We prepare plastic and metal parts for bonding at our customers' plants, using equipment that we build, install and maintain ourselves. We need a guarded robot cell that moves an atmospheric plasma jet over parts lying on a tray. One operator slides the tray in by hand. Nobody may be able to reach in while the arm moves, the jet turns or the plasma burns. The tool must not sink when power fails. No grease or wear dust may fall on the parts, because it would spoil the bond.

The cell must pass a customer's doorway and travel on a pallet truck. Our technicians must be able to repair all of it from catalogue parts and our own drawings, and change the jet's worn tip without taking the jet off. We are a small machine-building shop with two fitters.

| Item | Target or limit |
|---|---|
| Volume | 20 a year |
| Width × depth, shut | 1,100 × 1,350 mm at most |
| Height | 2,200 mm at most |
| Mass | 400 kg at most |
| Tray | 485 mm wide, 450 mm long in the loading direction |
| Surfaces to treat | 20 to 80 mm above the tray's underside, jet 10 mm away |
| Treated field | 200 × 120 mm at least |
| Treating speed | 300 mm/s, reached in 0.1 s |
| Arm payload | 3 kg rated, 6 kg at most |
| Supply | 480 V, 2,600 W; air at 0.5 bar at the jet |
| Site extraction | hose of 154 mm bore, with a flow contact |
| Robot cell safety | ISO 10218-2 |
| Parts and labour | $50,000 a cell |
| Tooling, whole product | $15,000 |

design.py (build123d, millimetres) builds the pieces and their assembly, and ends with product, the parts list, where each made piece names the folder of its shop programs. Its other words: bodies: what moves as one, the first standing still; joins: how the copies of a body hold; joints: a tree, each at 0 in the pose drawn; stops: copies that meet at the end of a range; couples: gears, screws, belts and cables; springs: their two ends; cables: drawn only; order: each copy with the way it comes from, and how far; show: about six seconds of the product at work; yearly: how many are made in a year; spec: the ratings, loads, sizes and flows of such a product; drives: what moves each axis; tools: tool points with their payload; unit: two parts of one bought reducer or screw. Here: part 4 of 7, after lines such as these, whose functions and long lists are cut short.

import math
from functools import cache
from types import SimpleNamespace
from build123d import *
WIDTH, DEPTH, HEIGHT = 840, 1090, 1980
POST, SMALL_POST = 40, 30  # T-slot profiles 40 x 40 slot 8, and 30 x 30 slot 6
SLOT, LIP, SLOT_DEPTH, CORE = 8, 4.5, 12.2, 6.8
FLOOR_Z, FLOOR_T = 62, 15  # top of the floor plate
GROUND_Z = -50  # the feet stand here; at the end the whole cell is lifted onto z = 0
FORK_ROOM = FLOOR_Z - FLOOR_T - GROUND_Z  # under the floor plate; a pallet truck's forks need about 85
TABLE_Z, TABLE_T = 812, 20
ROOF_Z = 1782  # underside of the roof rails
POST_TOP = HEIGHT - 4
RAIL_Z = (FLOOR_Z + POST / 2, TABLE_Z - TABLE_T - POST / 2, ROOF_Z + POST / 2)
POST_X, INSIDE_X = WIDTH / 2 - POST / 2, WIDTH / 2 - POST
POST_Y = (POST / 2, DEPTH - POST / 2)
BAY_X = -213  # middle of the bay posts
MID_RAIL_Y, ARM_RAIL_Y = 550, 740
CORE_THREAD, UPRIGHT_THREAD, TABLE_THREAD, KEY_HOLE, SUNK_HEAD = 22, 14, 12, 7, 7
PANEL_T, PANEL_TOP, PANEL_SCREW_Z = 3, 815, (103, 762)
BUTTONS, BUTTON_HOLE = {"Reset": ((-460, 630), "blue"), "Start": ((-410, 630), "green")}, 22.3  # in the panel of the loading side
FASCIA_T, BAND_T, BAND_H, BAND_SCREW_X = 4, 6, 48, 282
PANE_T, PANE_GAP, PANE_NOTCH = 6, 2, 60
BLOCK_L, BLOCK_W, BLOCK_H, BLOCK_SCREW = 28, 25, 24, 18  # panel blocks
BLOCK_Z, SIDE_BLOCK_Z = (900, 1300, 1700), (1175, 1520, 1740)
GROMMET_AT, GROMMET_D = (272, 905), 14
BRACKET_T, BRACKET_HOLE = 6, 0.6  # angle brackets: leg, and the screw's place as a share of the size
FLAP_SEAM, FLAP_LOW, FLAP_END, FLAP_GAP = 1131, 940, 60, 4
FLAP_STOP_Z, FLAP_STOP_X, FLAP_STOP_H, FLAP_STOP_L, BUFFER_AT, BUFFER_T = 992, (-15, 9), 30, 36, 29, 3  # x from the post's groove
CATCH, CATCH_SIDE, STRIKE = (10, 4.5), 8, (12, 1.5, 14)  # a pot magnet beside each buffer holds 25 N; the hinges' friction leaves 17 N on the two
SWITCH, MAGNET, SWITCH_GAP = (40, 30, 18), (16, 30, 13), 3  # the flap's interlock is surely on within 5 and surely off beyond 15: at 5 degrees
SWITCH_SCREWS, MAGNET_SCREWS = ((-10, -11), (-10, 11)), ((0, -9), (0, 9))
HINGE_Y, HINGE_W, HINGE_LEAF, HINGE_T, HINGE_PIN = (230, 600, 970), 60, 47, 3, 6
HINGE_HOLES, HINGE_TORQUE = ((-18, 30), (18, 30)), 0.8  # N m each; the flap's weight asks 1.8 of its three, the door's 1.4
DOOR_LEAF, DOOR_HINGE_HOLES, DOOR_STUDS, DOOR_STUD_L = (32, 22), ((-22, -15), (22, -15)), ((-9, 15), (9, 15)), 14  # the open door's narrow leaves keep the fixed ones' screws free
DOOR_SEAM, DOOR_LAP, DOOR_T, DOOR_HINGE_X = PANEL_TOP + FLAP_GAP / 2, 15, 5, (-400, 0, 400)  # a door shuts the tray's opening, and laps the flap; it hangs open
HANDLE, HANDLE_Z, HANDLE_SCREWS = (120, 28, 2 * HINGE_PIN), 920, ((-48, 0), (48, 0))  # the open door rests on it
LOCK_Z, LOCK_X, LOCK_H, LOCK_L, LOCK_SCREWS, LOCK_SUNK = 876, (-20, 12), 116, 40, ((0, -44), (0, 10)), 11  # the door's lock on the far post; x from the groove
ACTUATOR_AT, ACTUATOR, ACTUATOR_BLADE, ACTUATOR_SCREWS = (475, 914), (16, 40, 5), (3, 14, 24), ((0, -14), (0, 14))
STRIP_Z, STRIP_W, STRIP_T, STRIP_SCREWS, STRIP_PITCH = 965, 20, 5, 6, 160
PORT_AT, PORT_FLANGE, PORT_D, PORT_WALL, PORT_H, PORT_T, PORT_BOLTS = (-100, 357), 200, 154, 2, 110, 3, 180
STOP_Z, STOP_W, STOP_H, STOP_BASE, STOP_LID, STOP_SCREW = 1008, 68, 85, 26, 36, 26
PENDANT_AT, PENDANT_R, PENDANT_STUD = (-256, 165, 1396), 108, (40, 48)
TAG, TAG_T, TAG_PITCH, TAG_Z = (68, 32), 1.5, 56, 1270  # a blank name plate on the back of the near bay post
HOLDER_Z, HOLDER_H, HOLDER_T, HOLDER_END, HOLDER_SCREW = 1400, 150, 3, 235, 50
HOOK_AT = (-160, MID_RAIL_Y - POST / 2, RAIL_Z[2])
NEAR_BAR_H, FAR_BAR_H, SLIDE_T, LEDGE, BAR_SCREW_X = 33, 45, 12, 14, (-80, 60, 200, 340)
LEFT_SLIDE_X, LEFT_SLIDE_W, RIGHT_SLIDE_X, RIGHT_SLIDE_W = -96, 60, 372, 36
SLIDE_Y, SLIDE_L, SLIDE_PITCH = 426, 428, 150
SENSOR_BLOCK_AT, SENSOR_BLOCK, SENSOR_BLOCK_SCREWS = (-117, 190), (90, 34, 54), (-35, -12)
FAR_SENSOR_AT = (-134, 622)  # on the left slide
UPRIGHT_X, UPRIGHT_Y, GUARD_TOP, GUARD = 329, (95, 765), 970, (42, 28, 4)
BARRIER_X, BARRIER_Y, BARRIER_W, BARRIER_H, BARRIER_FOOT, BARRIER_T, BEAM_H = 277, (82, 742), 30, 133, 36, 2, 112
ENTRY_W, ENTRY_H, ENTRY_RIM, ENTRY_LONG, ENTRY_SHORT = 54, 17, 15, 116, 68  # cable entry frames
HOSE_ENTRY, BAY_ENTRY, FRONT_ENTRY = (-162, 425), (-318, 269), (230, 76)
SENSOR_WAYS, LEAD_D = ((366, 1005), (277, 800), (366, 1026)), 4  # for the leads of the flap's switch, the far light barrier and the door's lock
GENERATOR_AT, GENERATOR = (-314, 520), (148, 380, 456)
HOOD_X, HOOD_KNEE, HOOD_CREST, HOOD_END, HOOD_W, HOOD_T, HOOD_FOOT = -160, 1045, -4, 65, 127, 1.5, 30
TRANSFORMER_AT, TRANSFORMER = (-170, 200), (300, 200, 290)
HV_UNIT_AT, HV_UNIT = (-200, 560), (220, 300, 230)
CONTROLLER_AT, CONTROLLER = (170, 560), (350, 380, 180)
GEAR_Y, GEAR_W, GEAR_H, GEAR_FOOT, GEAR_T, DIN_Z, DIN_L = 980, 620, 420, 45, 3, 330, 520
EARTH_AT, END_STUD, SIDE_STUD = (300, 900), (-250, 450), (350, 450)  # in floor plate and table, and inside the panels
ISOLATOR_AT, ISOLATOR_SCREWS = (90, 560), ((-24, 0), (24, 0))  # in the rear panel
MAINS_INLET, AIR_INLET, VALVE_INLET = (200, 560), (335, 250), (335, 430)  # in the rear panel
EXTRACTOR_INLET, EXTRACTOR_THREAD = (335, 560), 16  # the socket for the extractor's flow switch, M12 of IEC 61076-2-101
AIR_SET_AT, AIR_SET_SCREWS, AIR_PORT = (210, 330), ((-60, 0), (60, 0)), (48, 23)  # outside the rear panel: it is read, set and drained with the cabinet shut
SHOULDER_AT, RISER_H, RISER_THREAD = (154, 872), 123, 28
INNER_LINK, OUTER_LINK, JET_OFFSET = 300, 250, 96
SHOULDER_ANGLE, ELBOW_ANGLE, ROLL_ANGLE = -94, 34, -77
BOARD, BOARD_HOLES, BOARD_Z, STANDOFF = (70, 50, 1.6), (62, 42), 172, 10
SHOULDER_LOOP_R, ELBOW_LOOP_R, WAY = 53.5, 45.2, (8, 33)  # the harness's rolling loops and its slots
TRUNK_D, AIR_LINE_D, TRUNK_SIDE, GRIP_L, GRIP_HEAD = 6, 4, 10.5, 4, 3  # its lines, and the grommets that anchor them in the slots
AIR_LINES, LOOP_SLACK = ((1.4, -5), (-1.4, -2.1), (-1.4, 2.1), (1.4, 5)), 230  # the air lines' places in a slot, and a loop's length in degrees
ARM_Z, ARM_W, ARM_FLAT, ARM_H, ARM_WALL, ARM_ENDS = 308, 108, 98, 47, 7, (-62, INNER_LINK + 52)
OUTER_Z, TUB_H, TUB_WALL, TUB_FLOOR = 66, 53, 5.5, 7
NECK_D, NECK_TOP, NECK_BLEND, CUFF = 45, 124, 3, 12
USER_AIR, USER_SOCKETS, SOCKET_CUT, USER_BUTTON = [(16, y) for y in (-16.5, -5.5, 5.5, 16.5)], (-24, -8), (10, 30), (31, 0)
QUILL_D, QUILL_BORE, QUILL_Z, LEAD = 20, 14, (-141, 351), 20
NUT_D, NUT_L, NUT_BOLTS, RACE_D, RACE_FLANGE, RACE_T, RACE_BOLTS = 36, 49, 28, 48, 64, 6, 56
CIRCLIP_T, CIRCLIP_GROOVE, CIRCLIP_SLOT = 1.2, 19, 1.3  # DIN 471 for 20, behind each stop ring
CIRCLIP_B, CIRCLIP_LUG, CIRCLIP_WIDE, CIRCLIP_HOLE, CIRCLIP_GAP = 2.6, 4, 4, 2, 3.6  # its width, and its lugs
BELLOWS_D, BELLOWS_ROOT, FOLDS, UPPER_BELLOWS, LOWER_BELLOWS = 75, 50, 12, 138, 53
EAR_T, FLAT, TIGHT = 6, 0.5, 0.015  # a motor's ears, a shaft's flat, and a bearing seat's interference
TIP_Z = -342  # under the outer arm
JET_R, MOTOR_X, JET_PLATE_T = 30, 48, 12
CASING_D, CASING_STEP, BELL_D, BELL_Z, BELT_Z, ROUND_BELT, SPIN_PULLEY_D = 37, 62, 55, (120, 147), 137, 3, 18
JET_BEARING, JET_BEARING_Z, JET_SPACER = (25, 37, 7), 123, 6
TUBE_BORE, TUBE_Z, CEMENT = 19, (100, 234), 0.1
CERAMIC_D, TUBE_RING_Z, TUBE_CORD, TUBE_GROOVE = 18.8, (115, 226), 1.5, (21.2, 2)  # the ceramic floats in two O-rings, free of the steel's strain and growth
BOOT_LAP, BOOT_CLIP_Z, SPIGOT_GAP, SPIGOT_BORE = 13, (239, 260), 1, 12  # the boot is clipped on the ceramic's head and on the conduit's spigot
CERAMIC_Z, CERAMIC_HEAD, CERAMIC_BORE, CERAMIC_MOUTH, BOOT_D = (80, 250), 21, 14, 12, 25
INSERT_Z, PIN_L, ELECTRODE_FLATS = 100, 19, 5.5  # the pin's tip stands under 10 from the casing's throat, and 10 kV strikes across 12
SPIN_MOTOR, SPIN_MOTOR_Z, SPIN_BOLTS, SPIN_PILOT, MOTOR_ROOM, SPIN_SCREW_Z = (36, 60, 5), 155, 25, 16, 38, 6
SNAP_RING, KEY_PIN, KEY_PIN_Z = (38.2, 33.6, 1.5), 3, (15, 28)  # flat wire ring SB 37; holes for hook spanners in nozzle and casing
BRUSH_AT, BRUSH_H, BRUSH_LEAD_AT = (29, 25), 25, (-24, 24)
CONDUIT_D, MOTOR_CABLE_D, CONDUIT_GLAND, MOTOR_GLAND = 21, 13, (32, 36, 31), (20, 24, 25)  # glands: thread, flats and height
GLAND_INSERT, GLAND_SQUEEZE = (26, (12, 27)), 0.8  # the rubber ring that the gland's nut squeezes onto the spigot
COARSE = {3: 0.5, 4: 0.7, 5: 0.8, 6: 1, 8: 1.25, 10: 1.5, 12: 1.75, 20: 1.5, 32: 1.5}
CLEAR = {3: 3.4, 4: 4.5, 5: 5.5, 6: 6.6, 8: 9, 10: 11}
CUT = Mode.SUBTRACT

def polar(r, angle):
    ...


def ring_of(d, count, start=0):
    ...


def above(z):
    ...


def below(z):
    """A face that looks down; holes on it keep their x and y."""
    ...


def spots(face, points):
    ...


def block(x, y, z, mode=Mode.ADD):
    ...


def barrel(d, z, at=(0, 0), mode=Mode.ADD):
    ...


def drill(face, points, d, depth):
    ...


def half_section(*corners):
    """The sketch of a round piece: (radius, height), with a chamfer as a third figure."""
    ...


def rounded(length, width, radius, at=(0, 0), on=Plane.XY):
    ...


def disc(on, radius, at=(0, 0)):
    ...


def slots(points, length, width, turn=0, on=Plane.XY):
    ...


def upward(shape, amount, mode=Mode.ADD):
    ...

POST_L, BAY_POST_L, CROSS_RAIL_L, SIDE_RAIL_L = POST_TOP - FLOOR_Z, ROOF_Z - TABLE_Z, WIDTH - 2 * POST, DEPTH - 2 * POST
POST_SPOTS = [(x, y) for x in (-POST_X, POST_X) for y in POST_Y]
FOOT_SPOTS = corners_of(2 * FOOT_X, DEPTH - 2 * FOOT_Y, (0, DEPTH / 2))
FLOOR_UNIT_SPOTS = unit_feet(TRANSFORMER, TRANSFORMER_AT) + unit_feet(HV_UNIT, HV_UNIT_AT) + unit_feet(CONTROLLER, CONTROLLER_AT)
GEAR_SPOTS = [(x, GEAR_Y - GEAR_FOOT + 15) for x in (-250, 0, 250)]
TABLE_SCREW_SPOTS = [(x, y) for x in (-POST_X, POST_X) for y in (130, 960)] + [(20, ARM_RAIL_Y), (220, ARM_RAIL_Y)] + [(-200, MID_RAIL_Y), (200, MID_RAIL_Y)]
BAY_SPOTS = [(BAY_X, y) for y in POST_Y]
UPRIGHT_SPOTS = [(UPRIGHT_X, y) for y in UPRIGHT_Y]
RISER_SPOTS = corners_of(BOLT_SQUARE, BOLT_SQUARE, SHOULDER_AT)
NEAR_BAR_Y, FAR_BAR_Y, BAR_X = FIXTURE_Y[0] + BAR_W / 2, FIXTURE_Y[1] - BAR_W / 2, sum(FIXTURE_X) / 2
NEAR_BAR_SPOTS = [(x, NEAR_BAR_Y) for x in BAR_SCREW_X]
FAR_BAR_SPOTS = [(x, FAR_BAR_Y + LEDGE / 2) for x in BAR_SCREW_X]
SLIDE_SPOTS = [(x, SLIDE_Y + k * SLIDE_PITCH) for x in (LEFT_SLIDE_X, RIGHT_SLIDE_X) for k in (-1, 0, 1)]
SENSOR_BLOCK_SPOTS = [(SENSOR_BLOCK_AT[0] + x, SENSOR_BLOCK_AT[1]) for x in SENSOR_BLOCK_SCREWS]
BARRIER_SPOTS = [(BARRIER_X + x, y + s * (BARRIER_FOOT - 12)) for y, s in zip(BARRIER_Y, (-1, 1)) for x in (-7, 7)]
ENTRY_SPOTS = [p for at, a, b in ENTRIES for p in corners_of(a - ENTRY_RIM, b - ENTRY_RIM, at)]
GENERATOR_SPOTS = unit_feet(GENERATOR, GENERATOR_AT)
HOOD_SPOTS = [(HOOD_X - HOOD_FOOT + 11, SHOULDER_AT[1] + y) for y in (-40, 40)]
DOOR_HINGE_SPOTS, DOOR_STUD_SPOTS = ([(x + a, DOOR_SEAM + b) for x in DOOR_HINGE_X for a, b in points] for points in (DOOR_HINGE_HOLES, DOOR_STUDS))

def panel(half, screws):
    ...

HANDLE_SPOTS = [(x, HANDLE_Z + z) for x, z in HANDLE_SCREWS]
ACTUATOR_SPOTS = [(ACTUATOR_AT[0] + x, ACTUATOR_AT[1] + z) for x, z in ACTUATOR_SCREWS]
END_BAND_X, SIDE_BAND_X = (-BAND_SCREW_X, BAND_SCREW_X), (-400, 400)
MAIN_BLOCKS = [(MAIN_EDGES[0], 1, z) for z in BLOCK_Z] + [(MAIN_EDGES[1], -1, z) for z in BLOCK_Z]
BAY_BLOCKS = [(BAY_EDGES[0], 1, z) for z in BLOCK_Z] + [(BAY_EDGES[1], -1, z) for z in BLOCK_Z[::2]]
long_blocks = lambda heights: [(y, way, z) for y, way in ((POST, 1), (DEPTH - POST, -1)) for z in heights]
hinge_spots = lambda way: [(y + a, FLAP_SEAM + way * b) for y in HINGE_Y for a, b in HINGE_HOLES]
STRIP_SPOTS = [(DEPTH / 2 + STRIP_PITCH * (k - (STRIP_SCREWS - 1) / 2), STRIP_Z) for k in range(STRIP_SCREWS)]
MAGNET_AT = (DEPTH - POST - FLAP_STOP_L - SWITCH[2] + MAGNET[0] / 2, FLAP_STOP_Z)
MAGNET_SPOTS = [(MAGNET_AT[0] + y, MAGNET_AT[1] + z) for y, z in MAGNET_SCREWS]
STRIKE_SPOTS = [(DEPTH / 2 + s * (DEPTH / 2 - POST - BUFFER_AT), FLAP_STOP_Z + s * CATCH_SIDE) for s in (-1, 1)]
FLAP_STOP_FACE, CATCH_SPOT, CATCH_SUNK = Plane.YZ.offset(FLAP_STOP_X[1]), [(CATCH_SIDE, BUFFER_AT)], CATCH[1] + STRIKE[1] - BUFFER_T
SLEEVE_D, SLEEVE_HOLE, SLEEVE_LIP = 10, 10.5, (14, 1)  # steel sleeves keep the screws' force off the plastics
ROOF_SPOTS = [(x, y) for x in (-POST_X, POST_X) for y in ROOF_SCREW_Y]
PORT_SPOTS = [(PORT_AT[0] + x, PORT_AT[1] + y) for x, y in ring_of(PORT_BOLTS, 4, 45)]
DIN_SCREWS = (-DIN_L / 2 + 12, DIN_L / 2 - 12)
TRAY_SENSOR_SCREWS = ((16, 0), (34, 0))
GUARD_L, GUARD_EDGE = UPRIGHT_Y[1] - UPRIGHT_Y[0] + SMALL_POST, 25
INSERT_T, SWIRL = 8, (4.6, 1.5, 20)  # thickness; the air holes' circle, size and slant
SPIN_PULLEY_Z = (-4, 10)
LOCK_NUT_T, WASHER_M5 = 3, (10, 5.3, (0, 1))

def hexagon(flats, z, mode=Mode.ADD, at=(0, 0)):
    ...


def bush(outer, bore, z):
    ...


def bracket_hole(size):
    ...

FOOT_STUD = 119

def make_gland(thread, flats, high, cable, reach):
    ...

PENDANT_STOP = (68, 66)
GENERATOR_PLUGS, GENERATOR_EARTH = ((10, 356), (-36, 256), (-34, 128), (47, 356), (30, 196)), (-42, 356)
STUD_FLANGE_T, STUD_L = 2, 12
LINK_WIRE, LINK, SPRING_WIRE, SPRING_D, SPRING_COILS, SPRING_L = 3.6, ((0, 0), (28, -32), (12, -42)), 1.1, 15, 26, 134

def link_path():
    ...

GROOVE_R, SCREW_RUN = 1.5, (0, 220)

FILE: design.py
def make_circlip_ring():
    inner = CIRCLIP_GROOVE / 2  # it sits on the groove's floor
    across = CIRCLIP_GAP / 2 + CIRCLIP_WIDE / 2  # from the middle to a plier hole
    with BuildPart() as ring:
        with BuildSketch() as flat:
            with Locations((0, 0.2 * CIRCLIP_B)):
                Circle(inner + 0.8 * CIRCLIP_B)  # off centre: the ring thins towards its lugs
            with Locations((-across, -0.6 * inner), (across, -0.6 * inner)):
                Rectangle(CIRCLIP_WIDE, inner + CIRCLIP_LUG, align=(Align.CENTER, Align.MAX))
            Circle(inner + CIRCLIP_LUG, mode=Mode.INTERSECT)
            Circle(inner, mode=Mode.SUBTRACT)
            Rectangle(CIRCLIP_GAP, inner + 2 * CIRCLIP_LUG, align=(Align.CENTER, Align.MAX), mode=Mode.SUBTRACT)
            fillet(flat.vertices(), 0.15 * CIRCLIP_B)
            down = math.sqrt((inner + CIRCLIP_LUG - CIRCLIP_HOLE) ** 2 - across**2)
            with Locations((-across, -down), (across, -down)):
                Circle(CIRCLIP_HOLE / 2, mode=Mode.SUBTRACT)  # for the pliers
        extrude(amount=CIRCLIP_T)
    return ring.part


def make_quill_nut(spline):
    """The pulley seats on z = 0; the ridges are the rows of its support bearing."""
    with BuildPart() as nut:
        r = NUT_D / 2
        revolve(half_section((QUILL_D / 2 + 0.04, 0), (r, 0, 0.5), (r, 7), (r + 2, 9), (r, 11), (r, 17), (r + 2, 19), (r, 21), (r, NUT_L, 1), (QUILL_D / 2 + 0.04, NUT_L)), Axis.Z)
        drill(below(0), ring_of(NUT_BOLTS, 4, 45), 3, 9)
        for at in ring_of(QUILL_D + 0.6, 4, 45) if spline else ():  # the rows of balls in the straight grooves
            barrel(2 * GROOVE_R - 0.06, (4, NUT_L - 8), at)
    return nut.part


RACE_SEAT = 10  # from the nut's end to its flange


def make_nut_race():
    r, outside = NUT_D / 2 + 0.06, RACE_D / 2
    with BuildPart() as race:
        revolve(half_section((r, 3), (outside, 3, 0.5), (outside, RACE_SEAT), (RACE_FLANGE / 2, RACE_SEAT), (RACE_FLANGE / 2, RACE_SEAT + RACE_T), (outside, RACE_SEAT + RACE_T), (outside, 25, 0.5),
                             (r, 25), (r, 21), (r + 2, 19), (r, 17), (r, 11), (r + 2, 9), (r, 7)), Axis.Z)
        drill(above(RACE_SEAT + RACE_T), ring_of(RACE_BOLTS, 6), CLEAR[4], RACE_T)
    return race.part


def make_bellows(length):
    """The folds, from one cuff at z = 0 to the other."""
    cuff, root, crest, wall, step = NECK_D / 2, BELLOWS_ROOT / 2, BELLOWS_D / 2, 0.5, length / FOLDS
    outer = [(cuff + 1, 0)] + [p for k in range(FOLDS) for p in ((crest, (k + 0.5) * step - wall), (crest, (k + 0.5) * step + wall), (root, (k + 1) * step))][:-1] + [(cuff + 1, length)]
    inner = [(cuff, 0), (cuff, wall)] + [p for k in range(FOLDS) for p in ((crest - wall, (k + 0.5) * step), (root - wall, (k + 1) * step - wall), (root - wall, (k + 1) * step + wall))][:-2] + [(cuff, length - wall), (cuff, length)]
    with BuildPart() as bellows:
        revolve(half_section(*outer, *inner[::-1]), Axis.Z)
    return bellows.part


def make_cuff_clamp():
    r = NECK_D / 2 + 1
    with BuildPart() as clamp:
        barrel(2 * r + 1.6, (-4, 4))
        extrude(disc(Plane.XZ, 3.6, (r + 3.6, 0)), 10, both=True)
        barrel(2 * r, (-4, 4), mode=CUT)
    return clamp.part


def make_lamp_base():
    with BuildPart() as base:
        revolve(half_section((0, -22), (6, -22), (6, 0), (11.5, 0), (11.5, 5), (9, 6), (9, 11), (0, 11)), Axis.Z)
    return base.part


def make_lamp_dome():
    with BuildPart() as dome:
        barrel(20, (11, 23))
        fillet(dome.edges().group_by(Axis.Z)[-1], 6)
    return dome.part


def make_bulkhead(thread, flats, high, inside):
    """A fitting, socket or button that a nut holds in a plate; z = 0 is the plate's outside."""
    with BuildPart() as fitting:
        barrel(thread, (-inside, 0))
        hexagon(flats, (0, 0.35 * high))
        barrel(flats - 1, (0, high))
        barrel(0.45 * flats, (0.5 * high, high), mode=CUT)
    return fitting.part


def make_brake_button():
    with BuildPart() as button:
        barrel(7, (-12, 0))
        hexagon(9, (0, 2))
        revolve(half_section((0, 0), (3.5, 0), (3.5, 4), (2.5, 4), (2.5, 9, 0.6), (0, 9)), Axis.Z)
    return button.part


def make_user_socket():
    with BuildPart() as socket:
        upward(rounded(12.5, 39, 2), 1)
        upward(rounded(8, 25, 3), 6)
        upward(rounded(*SOCKET_CUT, 2, on=above(-9)), 9)
        for y in (-16.6, 16.6):
            hexagon(4.6, (1, 6), at=(0, y))
    return socket.part


def make_standoff():
    with BuildPart() as standoff:
        hexagon(5.5, (0, STANDOFF))
        barrel(3, (0, STANDOFF), mode=CUT)
    return standoff.part


def make_spin_motor():
    d, length, shaft = SPIN_MOTOR
    with BuildPart() as motor:
        barrel(d, (0, length))
        barrel(SPIN_PILOT, (-2, 0))
        block((-6, 6), (-5, 5), (length, length + 8))  # socket
        barrel(shaft + 0.1, (-2, 10), mode=CUT)
        barrel(18, (10, length - 10), mode=CUT)
        drill(below(0), ring_of(SPIN_BOLTS, 3), 3, 7)
    return motor.part


def make_spin_rotor():
    with BuildPart() as rotor:
        barrel(SPIN_MOTOR[2], (BELT_Z + SPIN_PULLEY_Z[0] - SPIN_MOTOR_Z, 11))
        barrel(17, (10.05, SPIN_MOTOR[1] - 10.05))
        block((SPIN_MOTOR[2] / 2 - FLAT, 10), (-5, 5), (-40, -5), CUT)
    return rotor.part


def make_round_belt():
    r1, r2 = BELL_D / 2, SPIN_PULLEY_D / 2
    a = math.degrees(math.acos((r1 - r2) / MOTOR_X))
    big, small = polar(r1, a), (MOTOR_X + polar(r2, a)[0], polar(r2, a)[1])
    with BuildPart() as belt:
        with BuildLine() as path:
            Line(big, small)
            ThreePointArc(small, (MOTOR_X + r2, 0), (small[0], -small[1]))
            Line((small[0], -small[1]), (big[0], -big[1]))
            ThreePointArc((big[0], -big[1]), (-r1, 0), big)
        loop = path.wire()
        sweep(disc(Plane(loop @ 0, z_dir=loop % 0), ROUND_BELT / 2 - 0.02), loop)
    return belt.part


def make_snap_ring():
    outside, bore, t = SNAP_RING
    with BuildPart() as ring:
        add(bush(outside, bore, (0, t)))
        block((-4, 4), (0, outside), (0, t), CUT)
    return ring.part


def make_earth_brush():
    """It hangs from z = 0; a leaf spring presses its carbon, toward -x, on the casing."""
    with BuildPart() as brush:
        barrel(9, (-BRUSH_H, 0))
        block((BELL_D / 2 - math.hypot(*BRUSH_AT), 0), (-2, 2), (1 - BRUSH_H, 5 - BRUSH_H))
        barrel(CLEAR[3], (-BRUSH_H, 0), mode=CUT)
    return brush.part


LUG_T, LUG_END = 0.8, (17, 0, 2.5)


def make_ring_terminal(m):
    with BuildPart() as lug:
        barrel(1.9 * m, (0, LUG_T))
        block((0, 8), (-2, 2), (0, LUG_T))
        extrude(disc(Plane.YZ.offset(7), 2.4, LUG_END[1:]), LUG_END[0] - 7)
        barrel(m + 0.3, (0, LUG_T), mode=CUT)
    return lug.part


def make_earth_clip():
    r = JET_BEARING[0] / 2
    with BuildPart() as clip:
        barrel(2 * r + 2, (0, 6))
        block((r, r + 8), (-3, 3), (0, 6))
        barrel(2 * r, (0, 6), mode=CUT)
    return clip.part


def make_ceramic_tube():
    """Its head seats on the support tube, and the swirl insert on the step in its bore."""
    r, head, bore, mouth = CERAMIC_D / 2, CERAMIC_HEAD / 2, CERAMIC_BORE / 2, CERAMIC_MOUTH / 2
    low, top = CERAMIC_Z
    with BuildPart() as tube:
        revolve(half_section((mouth, low), (r, low, 1), (r, TUBE_Z[1]), (head, TUBE_Z[1]), (head, top, 0.8), (bore, top, 0.5), (bore, INSERT_Z), (mouth, INSERT_Z)), Axis.Z)
    return tube.part


TERMINAL_L = 18


def make_lead_terminal():
    with BuildPart() as terminal:
        hexagon(5.5, (0, 10))
        barrel(4.5, (10, TERMINAL_L))
        drill(below(0), [(0, 0)], 4, INSERT_T)
    return terminal.part


def make_jet_gland():
    with BuildPart() as gland:
        add(make_gland(*CONDUIT_GLAND, CONDUIT_D + 0.4, 8))
        barrel(*GLAND_INSERT, mode=CUT)
    return gland.part


def make_jet_gland_insert():
    return bush(GLAND_INSERT[0], CONDUIT_D - GLAND_SQUEEZE, GLAND_INSERT[1])


def make_conduit_spigot():
    (low, top), r, bore = SPIGOT_Z, CONDUIT_D / 2, SPIGOT_BORE / 2
    with BuildPart() as spigot:
        revolve(half_section((bore, low), (r, low, 1), (r, top), (bore, top)), Axis.Z)
    return spigot.part


def make_boot_clip():
    with BuildPart() as clip:
        barrel(BOOT_D + 1.2, (0, 7))
        block((-BOOT_D / 2 - 3.5, 0), (-3, 3), (0, 7))
        barrel(BOOT_D - 0.4, (0, 7), mode=CUT)
    return clip.part


def make_harness_grommet():
    """It goes into its slot from z = 0, and is squeezed onto the six lines."""
    with BuildPart() as grommet:
        upward(slots([(0, 0)], WAY[1] + 0.2, WAY[0] + 0.2, 90), GRIP_L)
        upward(slots([(0, 0)], WAY[1] + 6, WAY[0] + 0.2, 90, above(-GRIP_HEAD)), GRIP_HEAD)
        drill(above(GRIP_L), [(0, -TRUNK_SIDE), (0, TRUNK_SIDE)], TRUNK_D, GRIP_L + GRIP_HEAD)
        drill(above(GRIP_L), AIR_LINES, AIR_LINE_D, GRIP_L + GRIP_HEAD)
    return grommet.part


def make_rotation_sensor():
    with BuildPart() as sensor:
        revolve(half_section((0, -1), (4, -1, 0.4), (4, 17), (0, 17)), Axis.Z)
    return sensor.part


# ================================================================ Where everything stands
PIECES, PLACES, BODIES = {}, {}, {"frame": []}


def note(name, entry, body, places):
    PIECES.setdefault(name, entry)
    for place in places:
        PLACES.setdefault(name, []).append(place)
        BODIES.setdefault(body, []).append(f"{name}-{len(PLACES[name])}")


def made(name, material, finish, body, *places):
    note(name, {"folder": name.lower().replace(" ", "_"), "material": material, "finish": finish}, body, places)


def bought(name, what, material, finish, grams, body, *places, **more):
    note(name, {"bought": what, "material": material, "finish": finish, "grams": grams, **more}, body, places)


def standard(name, what, body, *places, **more):
    note(name, {"bought": what, **more}, body, places)


def tapped(points, m, start, end, pitch=None):
    return [{"male": False, "d": m, "pitch": pitch or COARSE[m], "from": [*p, start], "to": [*p, end]} for p in points]


def stud(d, pitch, start, end, points=((0, 0),)):
    return [{"male": True, "d": d, "pitch": pitch, "from": [*p, start], "to": [*p, end]} for p in points]


def bulkhead(name, what, material, finish, grams, body, thread, pitch, plate, *places):
    """A fitting through a plate, and the nut behind it."""
    bought(name, what, material, finish, grams, body, *places, threads=stud(thread, pitch, 0, -plate - LOCK_NUT_T - 2))
    bought(f"{name} nut", f"lock nut M{thread} x {pitch}", "brass", "nickel", round(0.15 + thread ** 2 / 85, 1), body, *[at * Pos(0, 0, -plate) * FLIP for at in places], threads=tapped([(0, 0)], thread, 0, LOCK_NUT_T, pitch))


def on(frame, face, points):
    return [frame * spot for spot in spots(face, points)]


def facing(at, z, x):
    return Plane(at, x, z).location


def laid_out(name, piece):
    return [place * piece for place in PLACES[name]]


PROFILE, PLATE, SHEET, CASTING, STAINLESS = "aluminium 6063-T6", "aluminium 6061-T6", "aluminium 5052-H32", "aluminium A356", "stainless steel 304"
ANODISED, WHITE, PLATED, BLACK, BRIGHT = "anodised aluminium", "#e4e4e0 paint", "#b9b2a6 paint", "black plastic", "bright steel"
X, Y, Z = Vector(1, 0, 0), Vector(0, 1, 0), Vector(0, 0, 1)
WORLD, FLIP = Location(), Rot(180, 0, 0)
ABOUT = Pos(0, DEPTH) * Rot(0, 0, 180)  # half a turn about the cell's middle
FRONT, RIGHT = Plane.XZ.location, facing((WIDTH / 2, DEPTH / 2, 0), X, Y)
ENDS, SIDES = (FRONT, ABOUT * FRONT), (RIGHT, ABOUT * RIGHT)
TABLE, FLOOR = above(TABLE_Z), above(FLOOR_Z)
TABLE_UNDER = below(TABLE_Z - TABLE_T)

# ---------------------------------------------------------------- Frame
made("Floor plate", PLATE, "black paint", "frame", Pos(0, 0, FLOOR_Z - FLOOR_T))
bought("Levelling foot", "levelling foot M12 x 100, base 66, stainless, with lock nut", STAINLESS, "chrome", 300, "frame", *on(WORLD, above(GROUND_Z), FOOT_SPOTS), threads=stud(12, 1.75, FORK_ROOM, FOOT_STUD))
made("Corner post", PROFILE, ANODISED, "frame", *on(WORLD, FLOOR, POST_SPOTS))
standard("Post screw", "ISO4762 M8x30", "frame", *on(WORLD, below(FLOOR_Z - FLOOR_T), POST_SPOTS))
bought("Post cap", "end cap for profile 40 x 40", "PA6-GF30", BLACK, 6, "frame", *on(WORLD, above(POST_TOP), POST_SPOTS))
CROSS_RAILS = [(y, z) for z in RAIL_Z for y in POST_Y] + [(MID_RAIL_Y, RAIL_Z[1]), (ARM_RAIL_Y, RAIL_Z[1]), (MID_RAIL_Y, RAIL_Z[2])]
SIDE_RAILS = [(x, z) for z in RAIL_Z for x in (-POST_X, POST_X)]
made("Cross rail", PROFILE, ANODISED, "frame", *[facing((-INSIDE_X, y, z), X, Y) for y, z in CROSS_RAILS])
made("Side rail", PROFILE, ANODISED, "frame", *[facing((x, POST, z), Y, X) for x, z in SIDE_RAILS])
# Each rail's screws slide down the grooves that it joins, and their heads bear on the lips.
standard("Cross rail screw", "ISO7380 M8x20", "frame", *[facing((s * (INSIDE_X + LIP), y, z), X * s, Y) for y, z in CROSS_RAILS for s in (-1, 1)])
standard("Side rail screw", "ISO7380 M8x20", "frame", *[facing((x, DEPTH / 2 + s * (SIDE_RAIL_L / 2 + LIP), z), Y * s, X) for x, z in SIDE_RAILS for s in (-1, 1)])
made("Table", PLATE, ANODISED, "frame", Pos(0, 0, TABLE_Z - TABLE_T))
standard("Table screw", "ISO10642 M6x30", "frame", *on(WORLD, TABLE, TABLE_SCREW_SPOTS))
made("Bay post", PROFILE, ANODISED, "frame", *on(WORLD, TABLE, BAY_SPOTS))
standard("Bay post screw", "ISO10642 M8x40", "frame", *on(WORLD, TABLE_UNDER, BAY_SPOTS))
POST_BRACKETS = [facing((s * INSIDE_X, y, TABLE_Z), Z, X * -s) for s in (-1, 1) for y in POST_Y]
BAY_BRACKETS = [facing((BAY_X + s * POST / 2, y, ROOF_Z), -Z, X * s) for y in POST_Y for s in (-1, 1)]
SMALL_BRACKETS = [facing((UPRIGHT_X, y + s * SMALL_POST / 2, TABLE_Z), Z, Y * s) for y, s in zip(UPRIGHT_Y, (-1, 1))]
bracket_faces = lambda size, lift: (Pos(bracket_hole(size), 0, lift), facing((lift, 0, bracket_hole(size)), X, Y))
bought("Angle bracket", "angle bracket 40 x 40 with cap", "zinc", "grey steel", 70, "frame", *POST_BRACKETS, *BAY_BRACKETS)
bought("Bracket cap", "angle bracket 40 x 40 with cap", "PA6-GF30", BLACK, 6, "frame", *POST_BRACKETS, *BAY_BRACKETS)
standard("Bracket screw", "ISO7380 M6x16", "frame", *[at * leg for at in POST_BRACKETS + BAY_BRACKETS for leg in bracket_faces(POST, BRACKET_T)])
bought("Small bracket", "angle bracket 30 x 30 with cap", "zinc", "grey steel", 35, "frame", *SMALL_BRACKETS)
bought("Small bracket cap", "angle bracket 30 x 30 with cap", "PA6-GF30", BLACK, 3, "frame", *SMALL_BRACKETS)
standard("Small bracket screw", "ISO7380 M5x16", "frame", *[at * bracket_faces(SMALL_POST, BRACKET_T)[0] for at in SMALL_BRACKETS])
standard("Upright bracket screw", "ISO7380 M5x30", "frame", *[at * bracket_faces(SMALL_POST, BRACKET_T)[1] for at in SMALL_BRACKETS])

# ---------------------------------------------------------------- Panels, crown and glazing
made("Front panel", SHEET, WHITE, "frame", FRONT)
made("Rear panel", SHEET, WHITE, "frame", ENDS[1])
made("Side panel", SHEET, WHITE, "frame", SIDES[1])
made("Loading panel", SHEET, WHITE, "frame", RIGHT)
for name, (at, colour) in BUTTONS.items():
    bulkhead(f"{name} button", f"push button 22 mm, momentary, 1 NO, 24 V, lit {colour}", "PA6", f"{colour} plastic", 25, "frame", 22, 1, PANEL_T, RIGHT * Pos(*at, PANEL_T))
PANEL_SEATS = [side * Pos(*p) for sides, half in ((ENDS, POST_X), (SIDES, DEPTH / 2 - POST / 2)) for side in sides for p in panel(WIDTH, half)[1]]
standard("Panel screw", "ISO7380 M6x14", "frame", *[seat * Pos(0, 0, PANEL_T) for seat in PANEL_SEATS], finish="zinc steel")
made("End fascia", "acrylic", "#dcdee2 plastic", "frame", *ENDS)
made("Side fascia", "acrylic", "#dcdee2 plastic", "frame", *SIDES)
made("End band", SHEET, "#3b404c paint", "frame", *[side * Pos(0, 0, FASCIA_T) for side in ENDS])
made("Side band", SHEET, "#3b404c paint", "frame", *[side * Pos(0, 0, FASCIA_T) for side in SIDES])
BAND_SEATS = [side * Pos(x, RAIL_Z[2]) * Rot(0, 0, 90) for sides, screws in ((ENDS, END_BAND_X), (SIDES, SIDE_BAND_X)) for side in sides for x in screws]
standard("Band screw", "ISO10642 M6x20", "frame", *[seat * Pos(0, 0, FASCIA_T + BAND_T) for seat in BAND_SEATS])
PANE_IN = POST / 2 - BLOCK_H / 2  # from the frame's face to the panes' inner face
FRONT_PANE, REAR_PANE = Pos(0, PANE_IN) * FRONT, Pos(0, DEPTH - PANE_IN + PANE_T) * FRONT
PARTITION, SIDE_PANE = facing((BAY_X + BLOCK_H / 2, 0, 0), X, Y), facing((POST_X + BLOCK_H / 2, 0, 0), X, Y)
made("Front pane", "PC", "clear", "frame", FRONT_PANE)
made("Rear pane", "PC", "clear", "frame", REAR_PANE)
made("Bay pane", "PC", "clear", "frame", FRONT_PANE, REAR_PANE)
made("Partition", "PC", "clear", "frame", PARTITION)
made("Side pane", "PC", "clear", "frame", SIDE_PANE)
BLOCKS = [facing((edge, y, z), Y * s, X * way) for y, s in zip(POST_Y, (-1, 1)) for edge, way, z in MAIN_BLOCKS + BAY_BLOCKS]
BLOCKS += [facing((x, y, z), X, Y * way) for x, heights in ((BAY_X, BLOCK_Z), (POST_X, SIDE_BLOCK_Z)) for y, way, z in long_blocks(heights)]
bought("Panel block", "panel block for profile slot 8, quarter-turn clip with M6 nut", "PA6-GF30", BLACK, 16, "frame", *BLOCKS, threads=tapped([(BLOCK_SCREW, 0)], 6, BLOCK_H / 2, BLOCK_H / 2 - 16))
standard("Pane screw", "ISO7380 M6x16", "frame", *[at * Pos(BLOCK_SCREW, 0, BLOCK_H / 2 + PANE_T) for at in BLOCKS], finish="zinc steel")
bought("Grommet", "rubber grommet 9 in 14, wall 6", "rubber", "grey rubber", 2, "frame", FRONT_PANE * Pos(*GROMMET_AT))
made("Flap", "PC", "clear", "flap", SIDE_PANE)
made("Flap strip", PLATE, ANODISED, "flap", SIDE_PANE * Pos(DEPTH / 2, STRIP_Z, -STRIP_T))
standard("Strip washer", "ISO7089 M5", "flap", *on(SIDE_PANE, above(PANE_T), STRIP_SPOTS))
standard("Strip screw", "ISO7380 M5x12", "flap", *on(SIDE_PANE, above(PANE_T + 1), STRIP_SPOTS), finish="zinc steel")
HINGES = on(SIDE_PANE, above(PANE_T + HINGE_PIN), [(y, FLAP_SEAM) for y in HINGE_Y])

for leaf, body, way in (("Fixed", "frame", 1), ("Moving", "flap", -1)):
    bought(f"{leaf} hinge leaf", f"friction torque hinge 60 x 94, stainless, {HINGE_TORQUE} N m", STAINLESS, "grey steel", 75, body, *HINGES)
    standard("Hinge screw", "ISO7380 M5x18", body, *on(SIDE_PANE, above(PANE_T + HINGE_T), hinge_spots(way)))
    standard("Hinge washer", "ISO7089 M5", body, *on(SIDE_PANE, below(0), hinge_spots(way)))
    standard("Hinge nut", "ISO7040 M5", body, *on(SIDE_PANE, below(-1), hinge_spots(way)))
FLAP_STOPS = [facing((POST_X, y + s * POST / 2, FLAP_STOP_Z), Y * s, X) for y, s in zip(POST_Y, (1, -1))]
FLAP_SWITCH = FLAP_STOPS[1] * Pos(0, 0, FLAP_STOP_L)
made("Flap stop", PLATE, ANODISED, "frame", *FLAP_STOPS)
standard("Flap stop screw", "ISO4762 M6x40", "frame", *[at * Pos(0, 0, FLAP_STOP_L - SUNK_HEAD) for at in FLAP_STOPS])
standard("Flap buffer", "FOOT 10x3", "frame", *[at * facing((FLAP_STOP_X[1], -CATCH_SIDE, BUFFER_AT), -X, Y) for at in FLAP_STOPS])
bought("Flap catch", "flat pot magnet 10 x 4.5, neodymium in a steel pot, 25 N", "steel", "zinc steel", 2.6, "frame", *[seat for at in FLAP_STOPS for seat in on(at, FLAP_STOP_FACE.offset(-CATCH_SUNK), CATCH_SPOT)])
bought("Flap strike", "strike disc 12 for a magnet, with stud M5 x 14", "mild steel", "zinc steel", 3.3, "flap", *on(SIDE_PANE, above(0), STRIKE_SPOTS), threads=stud(5, 0.8, 0, STRIKE[2]))
standard("Strike washer", "ISO7089 M5", "flap", *on(SIDE_PANE, above(PANE_T), STRIKE_SPOTS))
standard("Strike nut", "ISO7040 M5", "flap", *on(SIDE_PANE, above(PANE_T + 1), STRIKE_SPOTS))
bought("Flap switch", "coded magnetic safety switch 24 V, 2 NC, on within 5 mm, off beyond 15", "PA6-GF30", "grey plastic", 30, "frame", FLAP_SWITCH)
standard("Switch screw", "ISO4762 M4x25", "frame", *on(FLAP_SWITCH, above(SWITCH[2]), SWITCH_SCREWS))
bought("Flap magnet", "coded magnet for safety switch", "PA6-GF30", "grey plastic", 15, "flap", SIDE_PANE * Pos(*MAGNET_AT) * FLIP, threads=tapped(MAGNET_SCREWS, 4, 0, 9))
standard("Magnet screw", "ISO7380 M4x12", "flap", *on(SIDE_PANE, above(PANE_T), MAGNET_SPOTS))
DOOR_PIN = Pos(0, DOOR_SEAM, PANEL_T + HINGE_PIN)
DOOR = RIGHT * DOOR_PIN * FLIP * Pos(0, -DOOR_SEAM, -HINGE_PIN - DOOR_T)
DOOR_HINGES, DOOR_HINGE = [RIGHT * DOOR_PIN * Pos(x, 0) for x in DOOR_HINGE_X], f"friction torque hinge 60 x 44 with two M5 studs, stainless, {HINGE_TORQUE} N m"
made("Loading door", SHEET, WHITE, "door", DOOR)
bought("Fixed door leaf", DOOR_HINGE, STAINLESS, "grey steel", 62, "frame", *DOOR_HINGES)
bought("Moving door leaf", DOOR_HINGE, STAINLESS, "grey steel", 31, "door", *[at * FLIP for at in DOOR_HINGES], threads=stud(5, 0.8, -HINGE_PIN, -HINGE_PIN - DOOR_STUD_L, DOOR_STUDS))
standard("Door hinge screw", "ISO7380 M5x16", "frame", *on(RIGHT, above(PANEL_T + HINGE_T), DOOR_HINGE_SPOTS))
standard("Door nut", "ISO7040 M5", "door", *on(DOOR, below(0), DOOR_STUD_SPOTS))
bought("Door handle", "ledge handle 120 x 28 x 12, two M4", "aluminium", ANODISED, 50, "door", DOOR * Pos(0, HANDLE_Z, DOOR_T), threads=tapped(HANDLE_SCREWS, 4, 0, 9))
standard("Handle screw", "ISO7380 M4x12", "door", *on(DOOR, below(0), HANDLE_SPOTS))
bought("Door actuator", "radius actuator for a guard lock, two M4", STAINLESS, BRIGHT, 29, "door", DOOR * Pos(*ACTUATOR_AT) * FLIP, threads=tapped(ACTUATOR_SCREWS, 4, 0, ACTUATOR[2]))
standard("Actuator screw", "ISO7380 M4x10", "door", *on(DOOR, above(DOOR_T), ACTUATOR_SPOTS))
LOCK = facing((POST_X, DEPTH - POST, LOCK_Z), -Y, X)
LOCK_SEATS = on(LOCK, above(0), LOCK_SCREWS)
bought("Guard lock", "safety switch with guard locking, 1000 N, locked by a spring, freed by a solenoid 24 V 6 W, 2 NC for door and bolt", "PA6-GF30", "grey plastic", 220, "frame", LOCK)
standard("Lock screw", "ISO4762 M6x40", "frame", *[seat * Pos(0, 0, LOCK_L - LOCK_SUNK) for seat in LOCK_SEATS])
ROOF = above(ROOF_Z + POST)
made("Roof pane", "PC", "clear", "frame", ROOF.location)
bought("Roof sleeve", "flanged compression limiter for M6, 10 x 6", STAINLESS, BRIGHT, 3.7, "frame", *on(WORLD, ROOF, ROOF_SPOTS))
standard("Roof screw", "ISO7380 M6x18", "frame", *on(WORLD, ROOF.offset(PANE_T + SLEEVE_LIP[1]), ROOF_SPOTS))
made("Port flange", STAINLESS, "stainless steel", "frame", Pos(*PORT_AT, ROOF_Z + POST - PORT_T))
made("Port collar", STAINLESS, "stainless steel", "frame", Pos(*PORT_AT, ROOF_Z + POST))
standard("Port washer", "ISO7089 M5", "frame", *on(WORLD, ROOF.offset(PANE_T), PORT_SPOTS))
standard("Port screw", "ISO7380 M5x18", "frame", *on(WORLD, ROOF.offset(PANE_T + 1), PORT_SPOTS))
standard("Port nut", "ISO7040 M5", "frame", *on(WORLD, below(ROOF_Z + POST - PORT_T), PORT_SPOTS))

# ---------------------------------------------------------------- Stop button, pendant and hanger
STOP = facing((WIDTH / 2, POST / 2, STOP_Z), X, Y)
STATION = "emergency stop station 68 x 85, 40 mm head, 2 NC, 24 V"
bought("Stop box", STATION, "PC", "#22262e plastic", 70, "frame", STOP)
bought("Stop lid", STATION, "PC", "#f0a810 plastic", 60, "frame", STOP)
bought("Stop button", STATION, "PA6", "#e02838 plastic", 70, "frame", STOP * Pos(0, 0, STOP_BASE + STOP_LID))
STOP_GLAND = STOP * facing((0, -STOP_H / 2, 15), -Y, X)
bought("Stop gland", STATION, "PA6", "grey plastic", 8, "frame", STOP_GLAND)
STOP_SEATS = on(STOP, above(0), [(0, -STOP_SCREW), (0, STOP_SCREW)])
standard("Stop box screw", "ISO7380 M6x14", "frame", *[seat * Pos(0, 0, 4) for seat in STOP_SEATS])
HOLDER = facing((BAY_X + 10, POST, HOLDER_Z), Y, -X)
HOLDER_SEATS = on(HOLDER, above(0), [(10, -HOLDER_SCREW), (10, HOLDER_SCREW)])
made("Pendant holder", "steel DC01", "black paint", "frame", HOLDER)
standard("Holder screw", "ISO7380 M6x14", "frame", *[seat * Pos(0, 0, HOLDER_T) for seat in HOLDER_SEATS])
PENDANT = facing(PENDANT_AT, -X, -Y)
bought("Pendant", "teach pendant 24 V with enabling switch and stop button", "ABS", "#5a606b plastic", 1200, "frame", PENDANT)
bought("Pendant button", "teach pendant 24 V with enabling switch and stop button", "PA6", "#c03030 plastic", 20, "frame", PENDANT * Pos(*PENDANT_STOP))
TAG_SEAT = facing((BAY_X, POST, TAG_Z), Y, -X)
made("Name plate", SHEET, WHITE, "frame", TAG_SEAT)
standard("Name plate screw", "ISO7380 M6x12", "frame", TAG_SEAT * Pos(0, 0, TAG_T))
HOOK = facing(HOOK_AT, -Y, X)
LINK_AT = Vector(HOOK_AT) + (0, -LINK_WIRE / 2, 0)
bought("Hanger link", "triangle link 3.6 x 60, stainless", STAINLESS, BRIGHT, 12, "frame", Pos(LINK_AT))
bought("Hanger washer", "large washer ISO 7093 M6", STAINLESS, BRIGHT, 3, "frame", HOOK * Pos(0, 0, LINK_WIRE))
standard("Hanger screw", "ISO7380 M6x16", "frame", HOOK * Pos(0, 0, LINK_WIRE + 1.6))
LINK_LOW = min((link_path() @ (k / 400) for k in range(400)), key=lambda p: p.Z)
SPRING_AT = LINK_AT + LINK_LOW + (0, 0, LINK_WIRE / 2 + 0.3)
bought("Hanger spring", "extension spring 1.1 x 15, 26 coils, 85 free, stainless", STAINLESS, BRIGHT, 10, "frame", Pos(SPRING_AT))  # stretched by 105, it carries 19 N of the umbilical
SLING_AT = Vector(-154, 497, 1499)
SLING_TAB, SLING_EYE = (SPRING_AT.X - SLING_AT.X, SPRING_AT.Y - SLING_AT.Y), SPRING_AT.Z - 32 - SPRING_L - 18 - (SPRING_D - 2 * SPRING_WIRE) / 2 - 4.3 - SLING_AT.Z
bought("Hose sling", "hose hanger with hook-and-loop cinch sleeve for 36, and strap", "PA6", "#2b2f38 plastic", 25, "frame", Pos(SLING_AT))

# ---------------------------------------------------------------- Slot nuts; each one's groove runs along its y
along_rail = lambda x, y, z: Pos(x, y, z) * Rot(0, 0, 0 if abs(x) == POST_X else 90)
NUT_SEATS = PANEL_SEATS + BAND_SEATS + STOP_SEATS + HOLDER_SEATS + LOCK_SEATS + [TAG_SEAT, HOOK * Rot(0, 0, 90)]
NUT_SEATS += [along_rail(x, y, TABLE_Z - TABLE_T) for x, y in TABLE_SCREW_SPOTS] + [along_rail(x, y, ROOF_Z + POST) for x, y in ROOF_SPOTS]
NUT_SEATS += [at * bracket_faces(POST, 0)[1] for at in POST_BRACKETS + BAY_BRACKETS] + [at * bracket_faces(POST, 0)[0] * Rot(0, 0, 90) for at in BAY_BRACKETS] + FLAP_STOPS
bought("Slot nut", "sliding nut 22 long with spring ball, groove 8, M6", "mild steel", "zinc steel", 13.8, "frame", *NUT_SEATS, threads=tapped([(0, 0)], 6, 1.2 - LIP, -LIP - 6.4))

# ---------------------------------------------------------------- On the table
made("Riser", PLATE, "#c9cbc8 paint", "frame", Pos(*SHOULDER_AT, TABLE_Z))
standard("Riser screw", "ISO4762 M10x45", "frame", *on(WORLD, TABLE_UNDER, RISER_SPOTS))
ACETAL = ("acetal (POM)", "#20242c plastic", "frame")
made("Near bar", *ACETAL, Pos(BAR_X, NEAR_BAR_Y, TABLE_Z))
made("Far bar", *ACETAL, Pos(BAR_X, FAR_BAR_Y, TABLE_Z))
bought("Bar sleeve", "flanged compression limiter for M6, 10 x 26", STAINLESS, BRIGHT, 11, "frame", *on(WORLD, TABLE, NEAR_BAR_SPOTS + FAR_BAR_SPOTS))
standard("Bar screw", "ISO4762 M6x40", "frame", *on(WORLD, TABLE.offset(NEAR_BAR_H - SUNK_HEAD + SLEEVE_LIP[1]), NEAR_BAR_SPOTS + FAR_BAR_SPOTS), finish="zinc steel")
made("Left slide", *ACETAL, Pos(LEFT_SLIDE_X, SLIDE_Y, TABLE_Z) * Rot(0, 0, 90))
made("Right slide", *ACETAL, Pos(RIGHT_SLIDE_X, SLIDE_Y, TABLE_Z) * Rot(0, 0, 90))
standard("Slide screw", "ISO10642 M6x30", "frame", *on(WORLD, TABLE.offset(SLIDE_T), SLIDE_SPOTS), finish="zinc steel")
TRAY_SENSORS = (Pos(*SENSOR_BLOCK_AT, TABLE_Z + SENSOR_BLOCK[2]), Pos(*FAR_SENSOR_AT, TABLE_Z + SLIDE_T))
made("Sensor block", PLATE, ANODISED, "frame", Pos(*SENSOR_BLOCK_AT, TABLE_Z))
standard("Sensor block screw", "ISO4762 M6x60", "frame", *on(WORLD, TABLE.offset(SENSOR_BLOCK[2] - SUNK_HEAD), SENSOR_BLOCK_SPOTS))
bought("Tray sensor", "photoelectric sensor 24 V, PNP", "ABS", "#b8b890 plastic", 15, "frame", *TRAY_SENSORS)
standard("Tray sensor screw", "ISO4762 M3x25", "frame", *[at for sensor in TRAY_SENSORS for at in on(sensor, above(16), TRAY_SENSOR_SCREWS)])
made("Upright", PROFILE, ANODISED, "frame", *on(WORLD, TABLE, UPRIGHT_SPOTS))
standard("Upright screw", "ISO10642 M6x30", "frame", *on(WORLD, TABLE_UNDER, UPRIGHT_SPOTS))
made("Guard rail", PROFILE, ANODISED, "frame", facing((UPRIGHT_X + GUARD_EDGE, UPRIGHT_Y[1] + SMALL_POST / 2, GUARD_TOP), -Y, -X))
standard("Guard screw", "ISO10642 M6x16", "frame", *on(WORLD, above(GUARD_TOP), UPRIGHT_SPOTS))
BARRIERS = [facing((BARRIER_X, y + s * BARRIER_FOOT, TABLE_Z), Z, Y * -s) for y, s in zip(BARRIER_Y, (-1, 1))]
made("Barrier bracket", STAINLESS, "stainless steel", "frame", *BARRIERS)
made("Barrier gusset", STAINLESS, "stainless steel", "frame", *[at * Plane.XZ.offset(BARRIER_W / 2).location for at in BARRIERS])
standard("Barrier screw", "ISO7380 M5x12", "frame", *on(WORLD, TABLE.offset(BARRIER_T), BARRIER_SPOTS))
bulkhead("Barrier head", "through-beam light barrier head M4, 24 V", "brass", BRIGHT, 4, "frame", 4, 0.7, BARRIER_T, *[at * facing((BARRIER_FOOT, 0, BEAM_H), X, Y) for at in BARRIERS])
LONG_ENTRIES, SHORT_ENTRY = (Pos(*HOSE_ENTRY, TABLE_Z), Pos(*BAY_ENTRY, TABLE_Z) * Rot(0, 0, -90)), Pos(*FRONT_ENTRY, TABLE_Z)
bought("Long entry frame", "cable entry frame 54 x 116 with inserts", "PA6-GF30", "#22262e plastic", 60, "frame", *LONG_ENTRIES)
bought("Hose entry insert", "cable entry frame 54 x 116 with inserts", "TPE", "grey rubber", 30, "frame", LONG_ENTRIES[0])
bought("Bay entry insert", "cable entry frame 54 x 116 with inserts", "TPE", "grey rubber", 30, "frame", LONG_ENTRIES[1])
bought("Lead bush", "rubber cable bush 4 in 9, wall 20", "rubber", "black rubber", 1.5, "frame", *on(WORLD, above(TABLE_Z - TABLE_T), SENSOR_WAYS))
bought("Short entry frame", "cable entry frame 54 x 68 with inserts", "PA6-GF30", "#22262e plastic", 40, "frame", SHORT_ENTRY)
bought("Short entry insert", "cable entry frame 54 x 68 with inserts", "TPE", "grey rubber", 15, "frame", SHORT_ENTRY)
standard("Entry screw", "ISO4762 M5x20", "frame", *on(WORLD, TABLE.offset(ENTRY_H - 5), ENTRY_SPOTS), finish="zinc steel")
GENERATOR_BASE, PLASMA = Pos(*GENERATOR_AT, TABLE_Z), "plasma generator 230 V 1 kW, 16 to 20 kHz, two-channel enable input, built-in three-phase spin drive with Hall inputs (24 V 3 A, peak 6 A), with plugs"
GENERATOR_FACE = GENERATOR_BASE * Plane.XZ.offset(GENERATOR[1] / 2 - 2).location
bought("Generator", PLASMA, "steel", "#3c4044 paint", 13000, "frame", GENERATOR_BASE)
bought("Generator door", PLASMA, "steel", "#d4d9dc paint", 3000, "frame", GENERATOR_BASE)
bought("Generator plug", PLASMA, "aluminium", "#8b7478 paint", 180, "frame", *on(GENERATOR_FACE, above(0), GENERATOR_PLUGS))
standard("Unit screw", "ISO4762 M6x16", "frame", *on(WORLD, FLOOR.offset(3), FLOOR_UNIT_SPOTS + GEAR_SPOTS), *on(WORLD, TABLE.offset(3), GENERATOR_SPOTS))
made("Hood roof", STAINLESS, "stainless steel", "frame", Pos(HOOD_X - HOOD_FOOT, SHOULDER_AT[1], TABLE_Z))
made("Hood side", STAINLESS, "stainless steel", "frame", *[Pos(0, SHOULDER_AT[1] + y) * FRONT for y in (-HOOD_W / 2, HOOD_W / 2 + HOOD_T)])
standard("Hood foot screw", "ISO7380 M5x10", "frame", *on(WORLD, TABLE.offset(HOOD_T), HOOD_SPOTS))

# ---------------------------------------------------------------- Under the table
bought("Power transformer", "power transformer 480 to 230 V, 5 kVA", "steel", "grey paint", 42000, "frame", Pos(*TRANSFORMER_AT, FLOOR_Z))
bought("High-voltage unit", "high-voltage transformer unit for a plasma jet, 10 kV 1 kW", "steel", "light grey paint", 18000, "frame", Pos(*HV_UNIT_AT, FLOOR_Z))
bought("Robot controller", "robot controller 230 V, four servo drives, 1.1 kW, separate control and drive supplies, safe speed and position limits", "steel", "dark grey paint", 9000, "frame", Pos(*CONTROLLER_AT, FLOOR_Z))
made("Switchgear plate", "galvanised steel DX51D", "zinc steel", "frame", facing((0, GEAR_Y - GEAR_FOOT, FLOOR_Z), Z, Y))
DIN = facing((0, GEAR_Y - GEAR_T, FLOOR_Z + DIN_Z), -Y, X)
bought("Top-hat rail", "top-hat rail 35 x 7.5, EN 60715", "mild steel", "zinc steel", 170, "frame", DIN)
SWITCHGEAR = {"Breaker": ("circuit breaker 2-pole D16 480 V", -200, (36, 84, 70), 240), "Secondary breaker": ("circuit breaker 2-pole C16 230 V", -140, (36, 84, 70), 240),
              "Contactor": ("safety contactor 2 x 3-pole 18 A, coil 24 V", -60, (90, 78, 88), 700), "Safety relay": ("safety relay 24 V, four two-channel inputs, manual reset, instant and delayed contacts, standstill input and timed lock output", 30, (45, 100, 112), 330),
              "Power supply": ("power supply 230 V to 24 V 5 A, for top-hat rail", 100, (40, 124, 114), 600), "Terminal strip": ("terminal strip with earth terminals, 16 ways", 185, (84, 56, 48), 150)}
for name, (what, x, _, grams) in SWITCHGEAR.items():
    bought(name, what, "PA6", "light grey plastic", grams, "frame", DIN * Pos(x, 0))
standard("Switchgear screw", "ISO7380 M5x14", "frame", *on(DIN, above(1), [(x, 0) for x in DIN_SCREWS]))
standard("Switchgear nut", "ISO7040 M5", "frame", *on(DIN, below(-GEAR_T), [(x, 0) for x in DIN_SCREWS]))
bulkhead("Mains gland", "cable gland M20", "PA6", "grey plastic", 14, "frame", 20, 1.5, PANEL_T, ENDS[1] * Pos(*MAINS_INLET, PANEL_T))
ISOLATOR = ENDS[1] * Pos(*ISOLATOR_AT)
bought("Isolator", "isolator 3-pole 25 A 480 V, for panel mounting, shrouded", "PA6", "light grey plastic", 180, "frame", ISOLATOR, threads=tapped(ISOLATOR_SCREWS, 4, 0, -9))
bought("Isolator handle", "isolator handle 66 x 66, red on yellow, lockable", "PA6", "#d8282c plastic", 60, "frame", ISOLATOR * Pos(0, 0, PANEL_T))
standard("Isolator screw", "ISO7380 M4x14", "frame", *on(ISOLATOR, above(PANEL_T + 3), ISOLATOR_SCREWS))
EARTH_STUDS = [side * Pos(*at) * FLIP for sides, at in ((ENDS, END_STUD), (SIDES, SIDE_STUD)) for side in sides]
EARTH_SEATS = on(WORLD, FLOOR, [EARTH_AT]) + on(WORLD, TABLE_UNDER, [EARTH_AT])
EARTH_LUGS = [seat * Pos(0, 0, STUD_FLANGE_T) for seat in EARTH_STUDS] + EARTH_SEATS
bought("Earth stud", "earthing weld stud M5 x 10, flange 13, AlMg3", SHEET, "aluminium", 1.2, "frame", *EARTH_STUDS, threads=stud(5, 0.8, STUD_FLANGE_T, STUD_L))
bought("Earth lug", "crimp ring terminal M5, serrated", "copper", "nickel", 1, "frame", *EARTH_LUGS)
standard("Earth nut", "ISO7040 M5", "frame", *[lug * Pos(0, 0, LUG_T) for lug in EARTH_LUGS[:4]])
standard("Earth screw", "ISO7380 M5x10", "frame", *[seat * Pos(0, 0, LUG_T) for seat in EARTH_SEATS])
AIR_SET = ENDS[1] * Pos(*AIR_SET_AT, PANEL_T)
bought("Air set", "air filter regulator with gauge, drain cock, 24 V solenoid valve and pressure switch, G1/4", "aluminium", "grey paint", 700, "frame", AIR_SET)
standard("Air set screw", "ISO7380 M5x14", "frame", *on(AIR_SET, above(3), AIR_SET_SCREWS))
standard("Air set nut", "ISO7040 M5", "frame", *on(AIR_SET, below(-PANEL_T), AIR_SET_SCREWS))
AIR_FITTING, VALVE_GLAND = on(ENDS[1], above(PANEL_T), (AIR_INLET, VALVE_INLET))
bulkhead("Air fitting", "bulkhead push-in fitting 8 mm", "brass", "nickel", 30, "frame", 14, 1, PANEL_T, AIR_FITTING)
bulkhead("Valve gland", "cable gland M12", "PA6", "grey plastic", 4, "frame", 12, 1.5, PANEL_T, VALVE_GLAND)
EXTRACTOR_SOCKET = ENDS[1] * Pos(*EXTRACTOR_INLET, PANEL_T)
bulkhead("Extractor socket", "panel socket M12, A-coded, 4 poles, 24 V 4 A, with M16 x 1.5 shank", "brass", "nickel", 25, "frame", EXTRACTOR_THREAD, 1.5, PANEL_T, EXTRACTOR_SOCKET)

# ---------------------------------------------------------------- Arm
BASE = Pos(*SHOULDER_AT, TABLE_Z + RISER_H)
INNER = BASE * Pos(0, 0, ARM_Z) * Rot(0, 0, SHOULDER_ANGLE)
OUTER = INNER * Pos(INNER_LINK, 0, OUTER_Z) * Rot(0, 0, ELBOW_ANGLE)
QUILL = OUTER * Pos(OUTER_LINK, 0) * Rot(0, 0, ROLL_ANGLE)
JET = QUILL * Pos(JET_OFFSET, 0, TIP_Z)
ARM_PAINT = "#c4c6c8 paint"

made("Base", CASTING, ARM_PAINT, "frame", BASE)
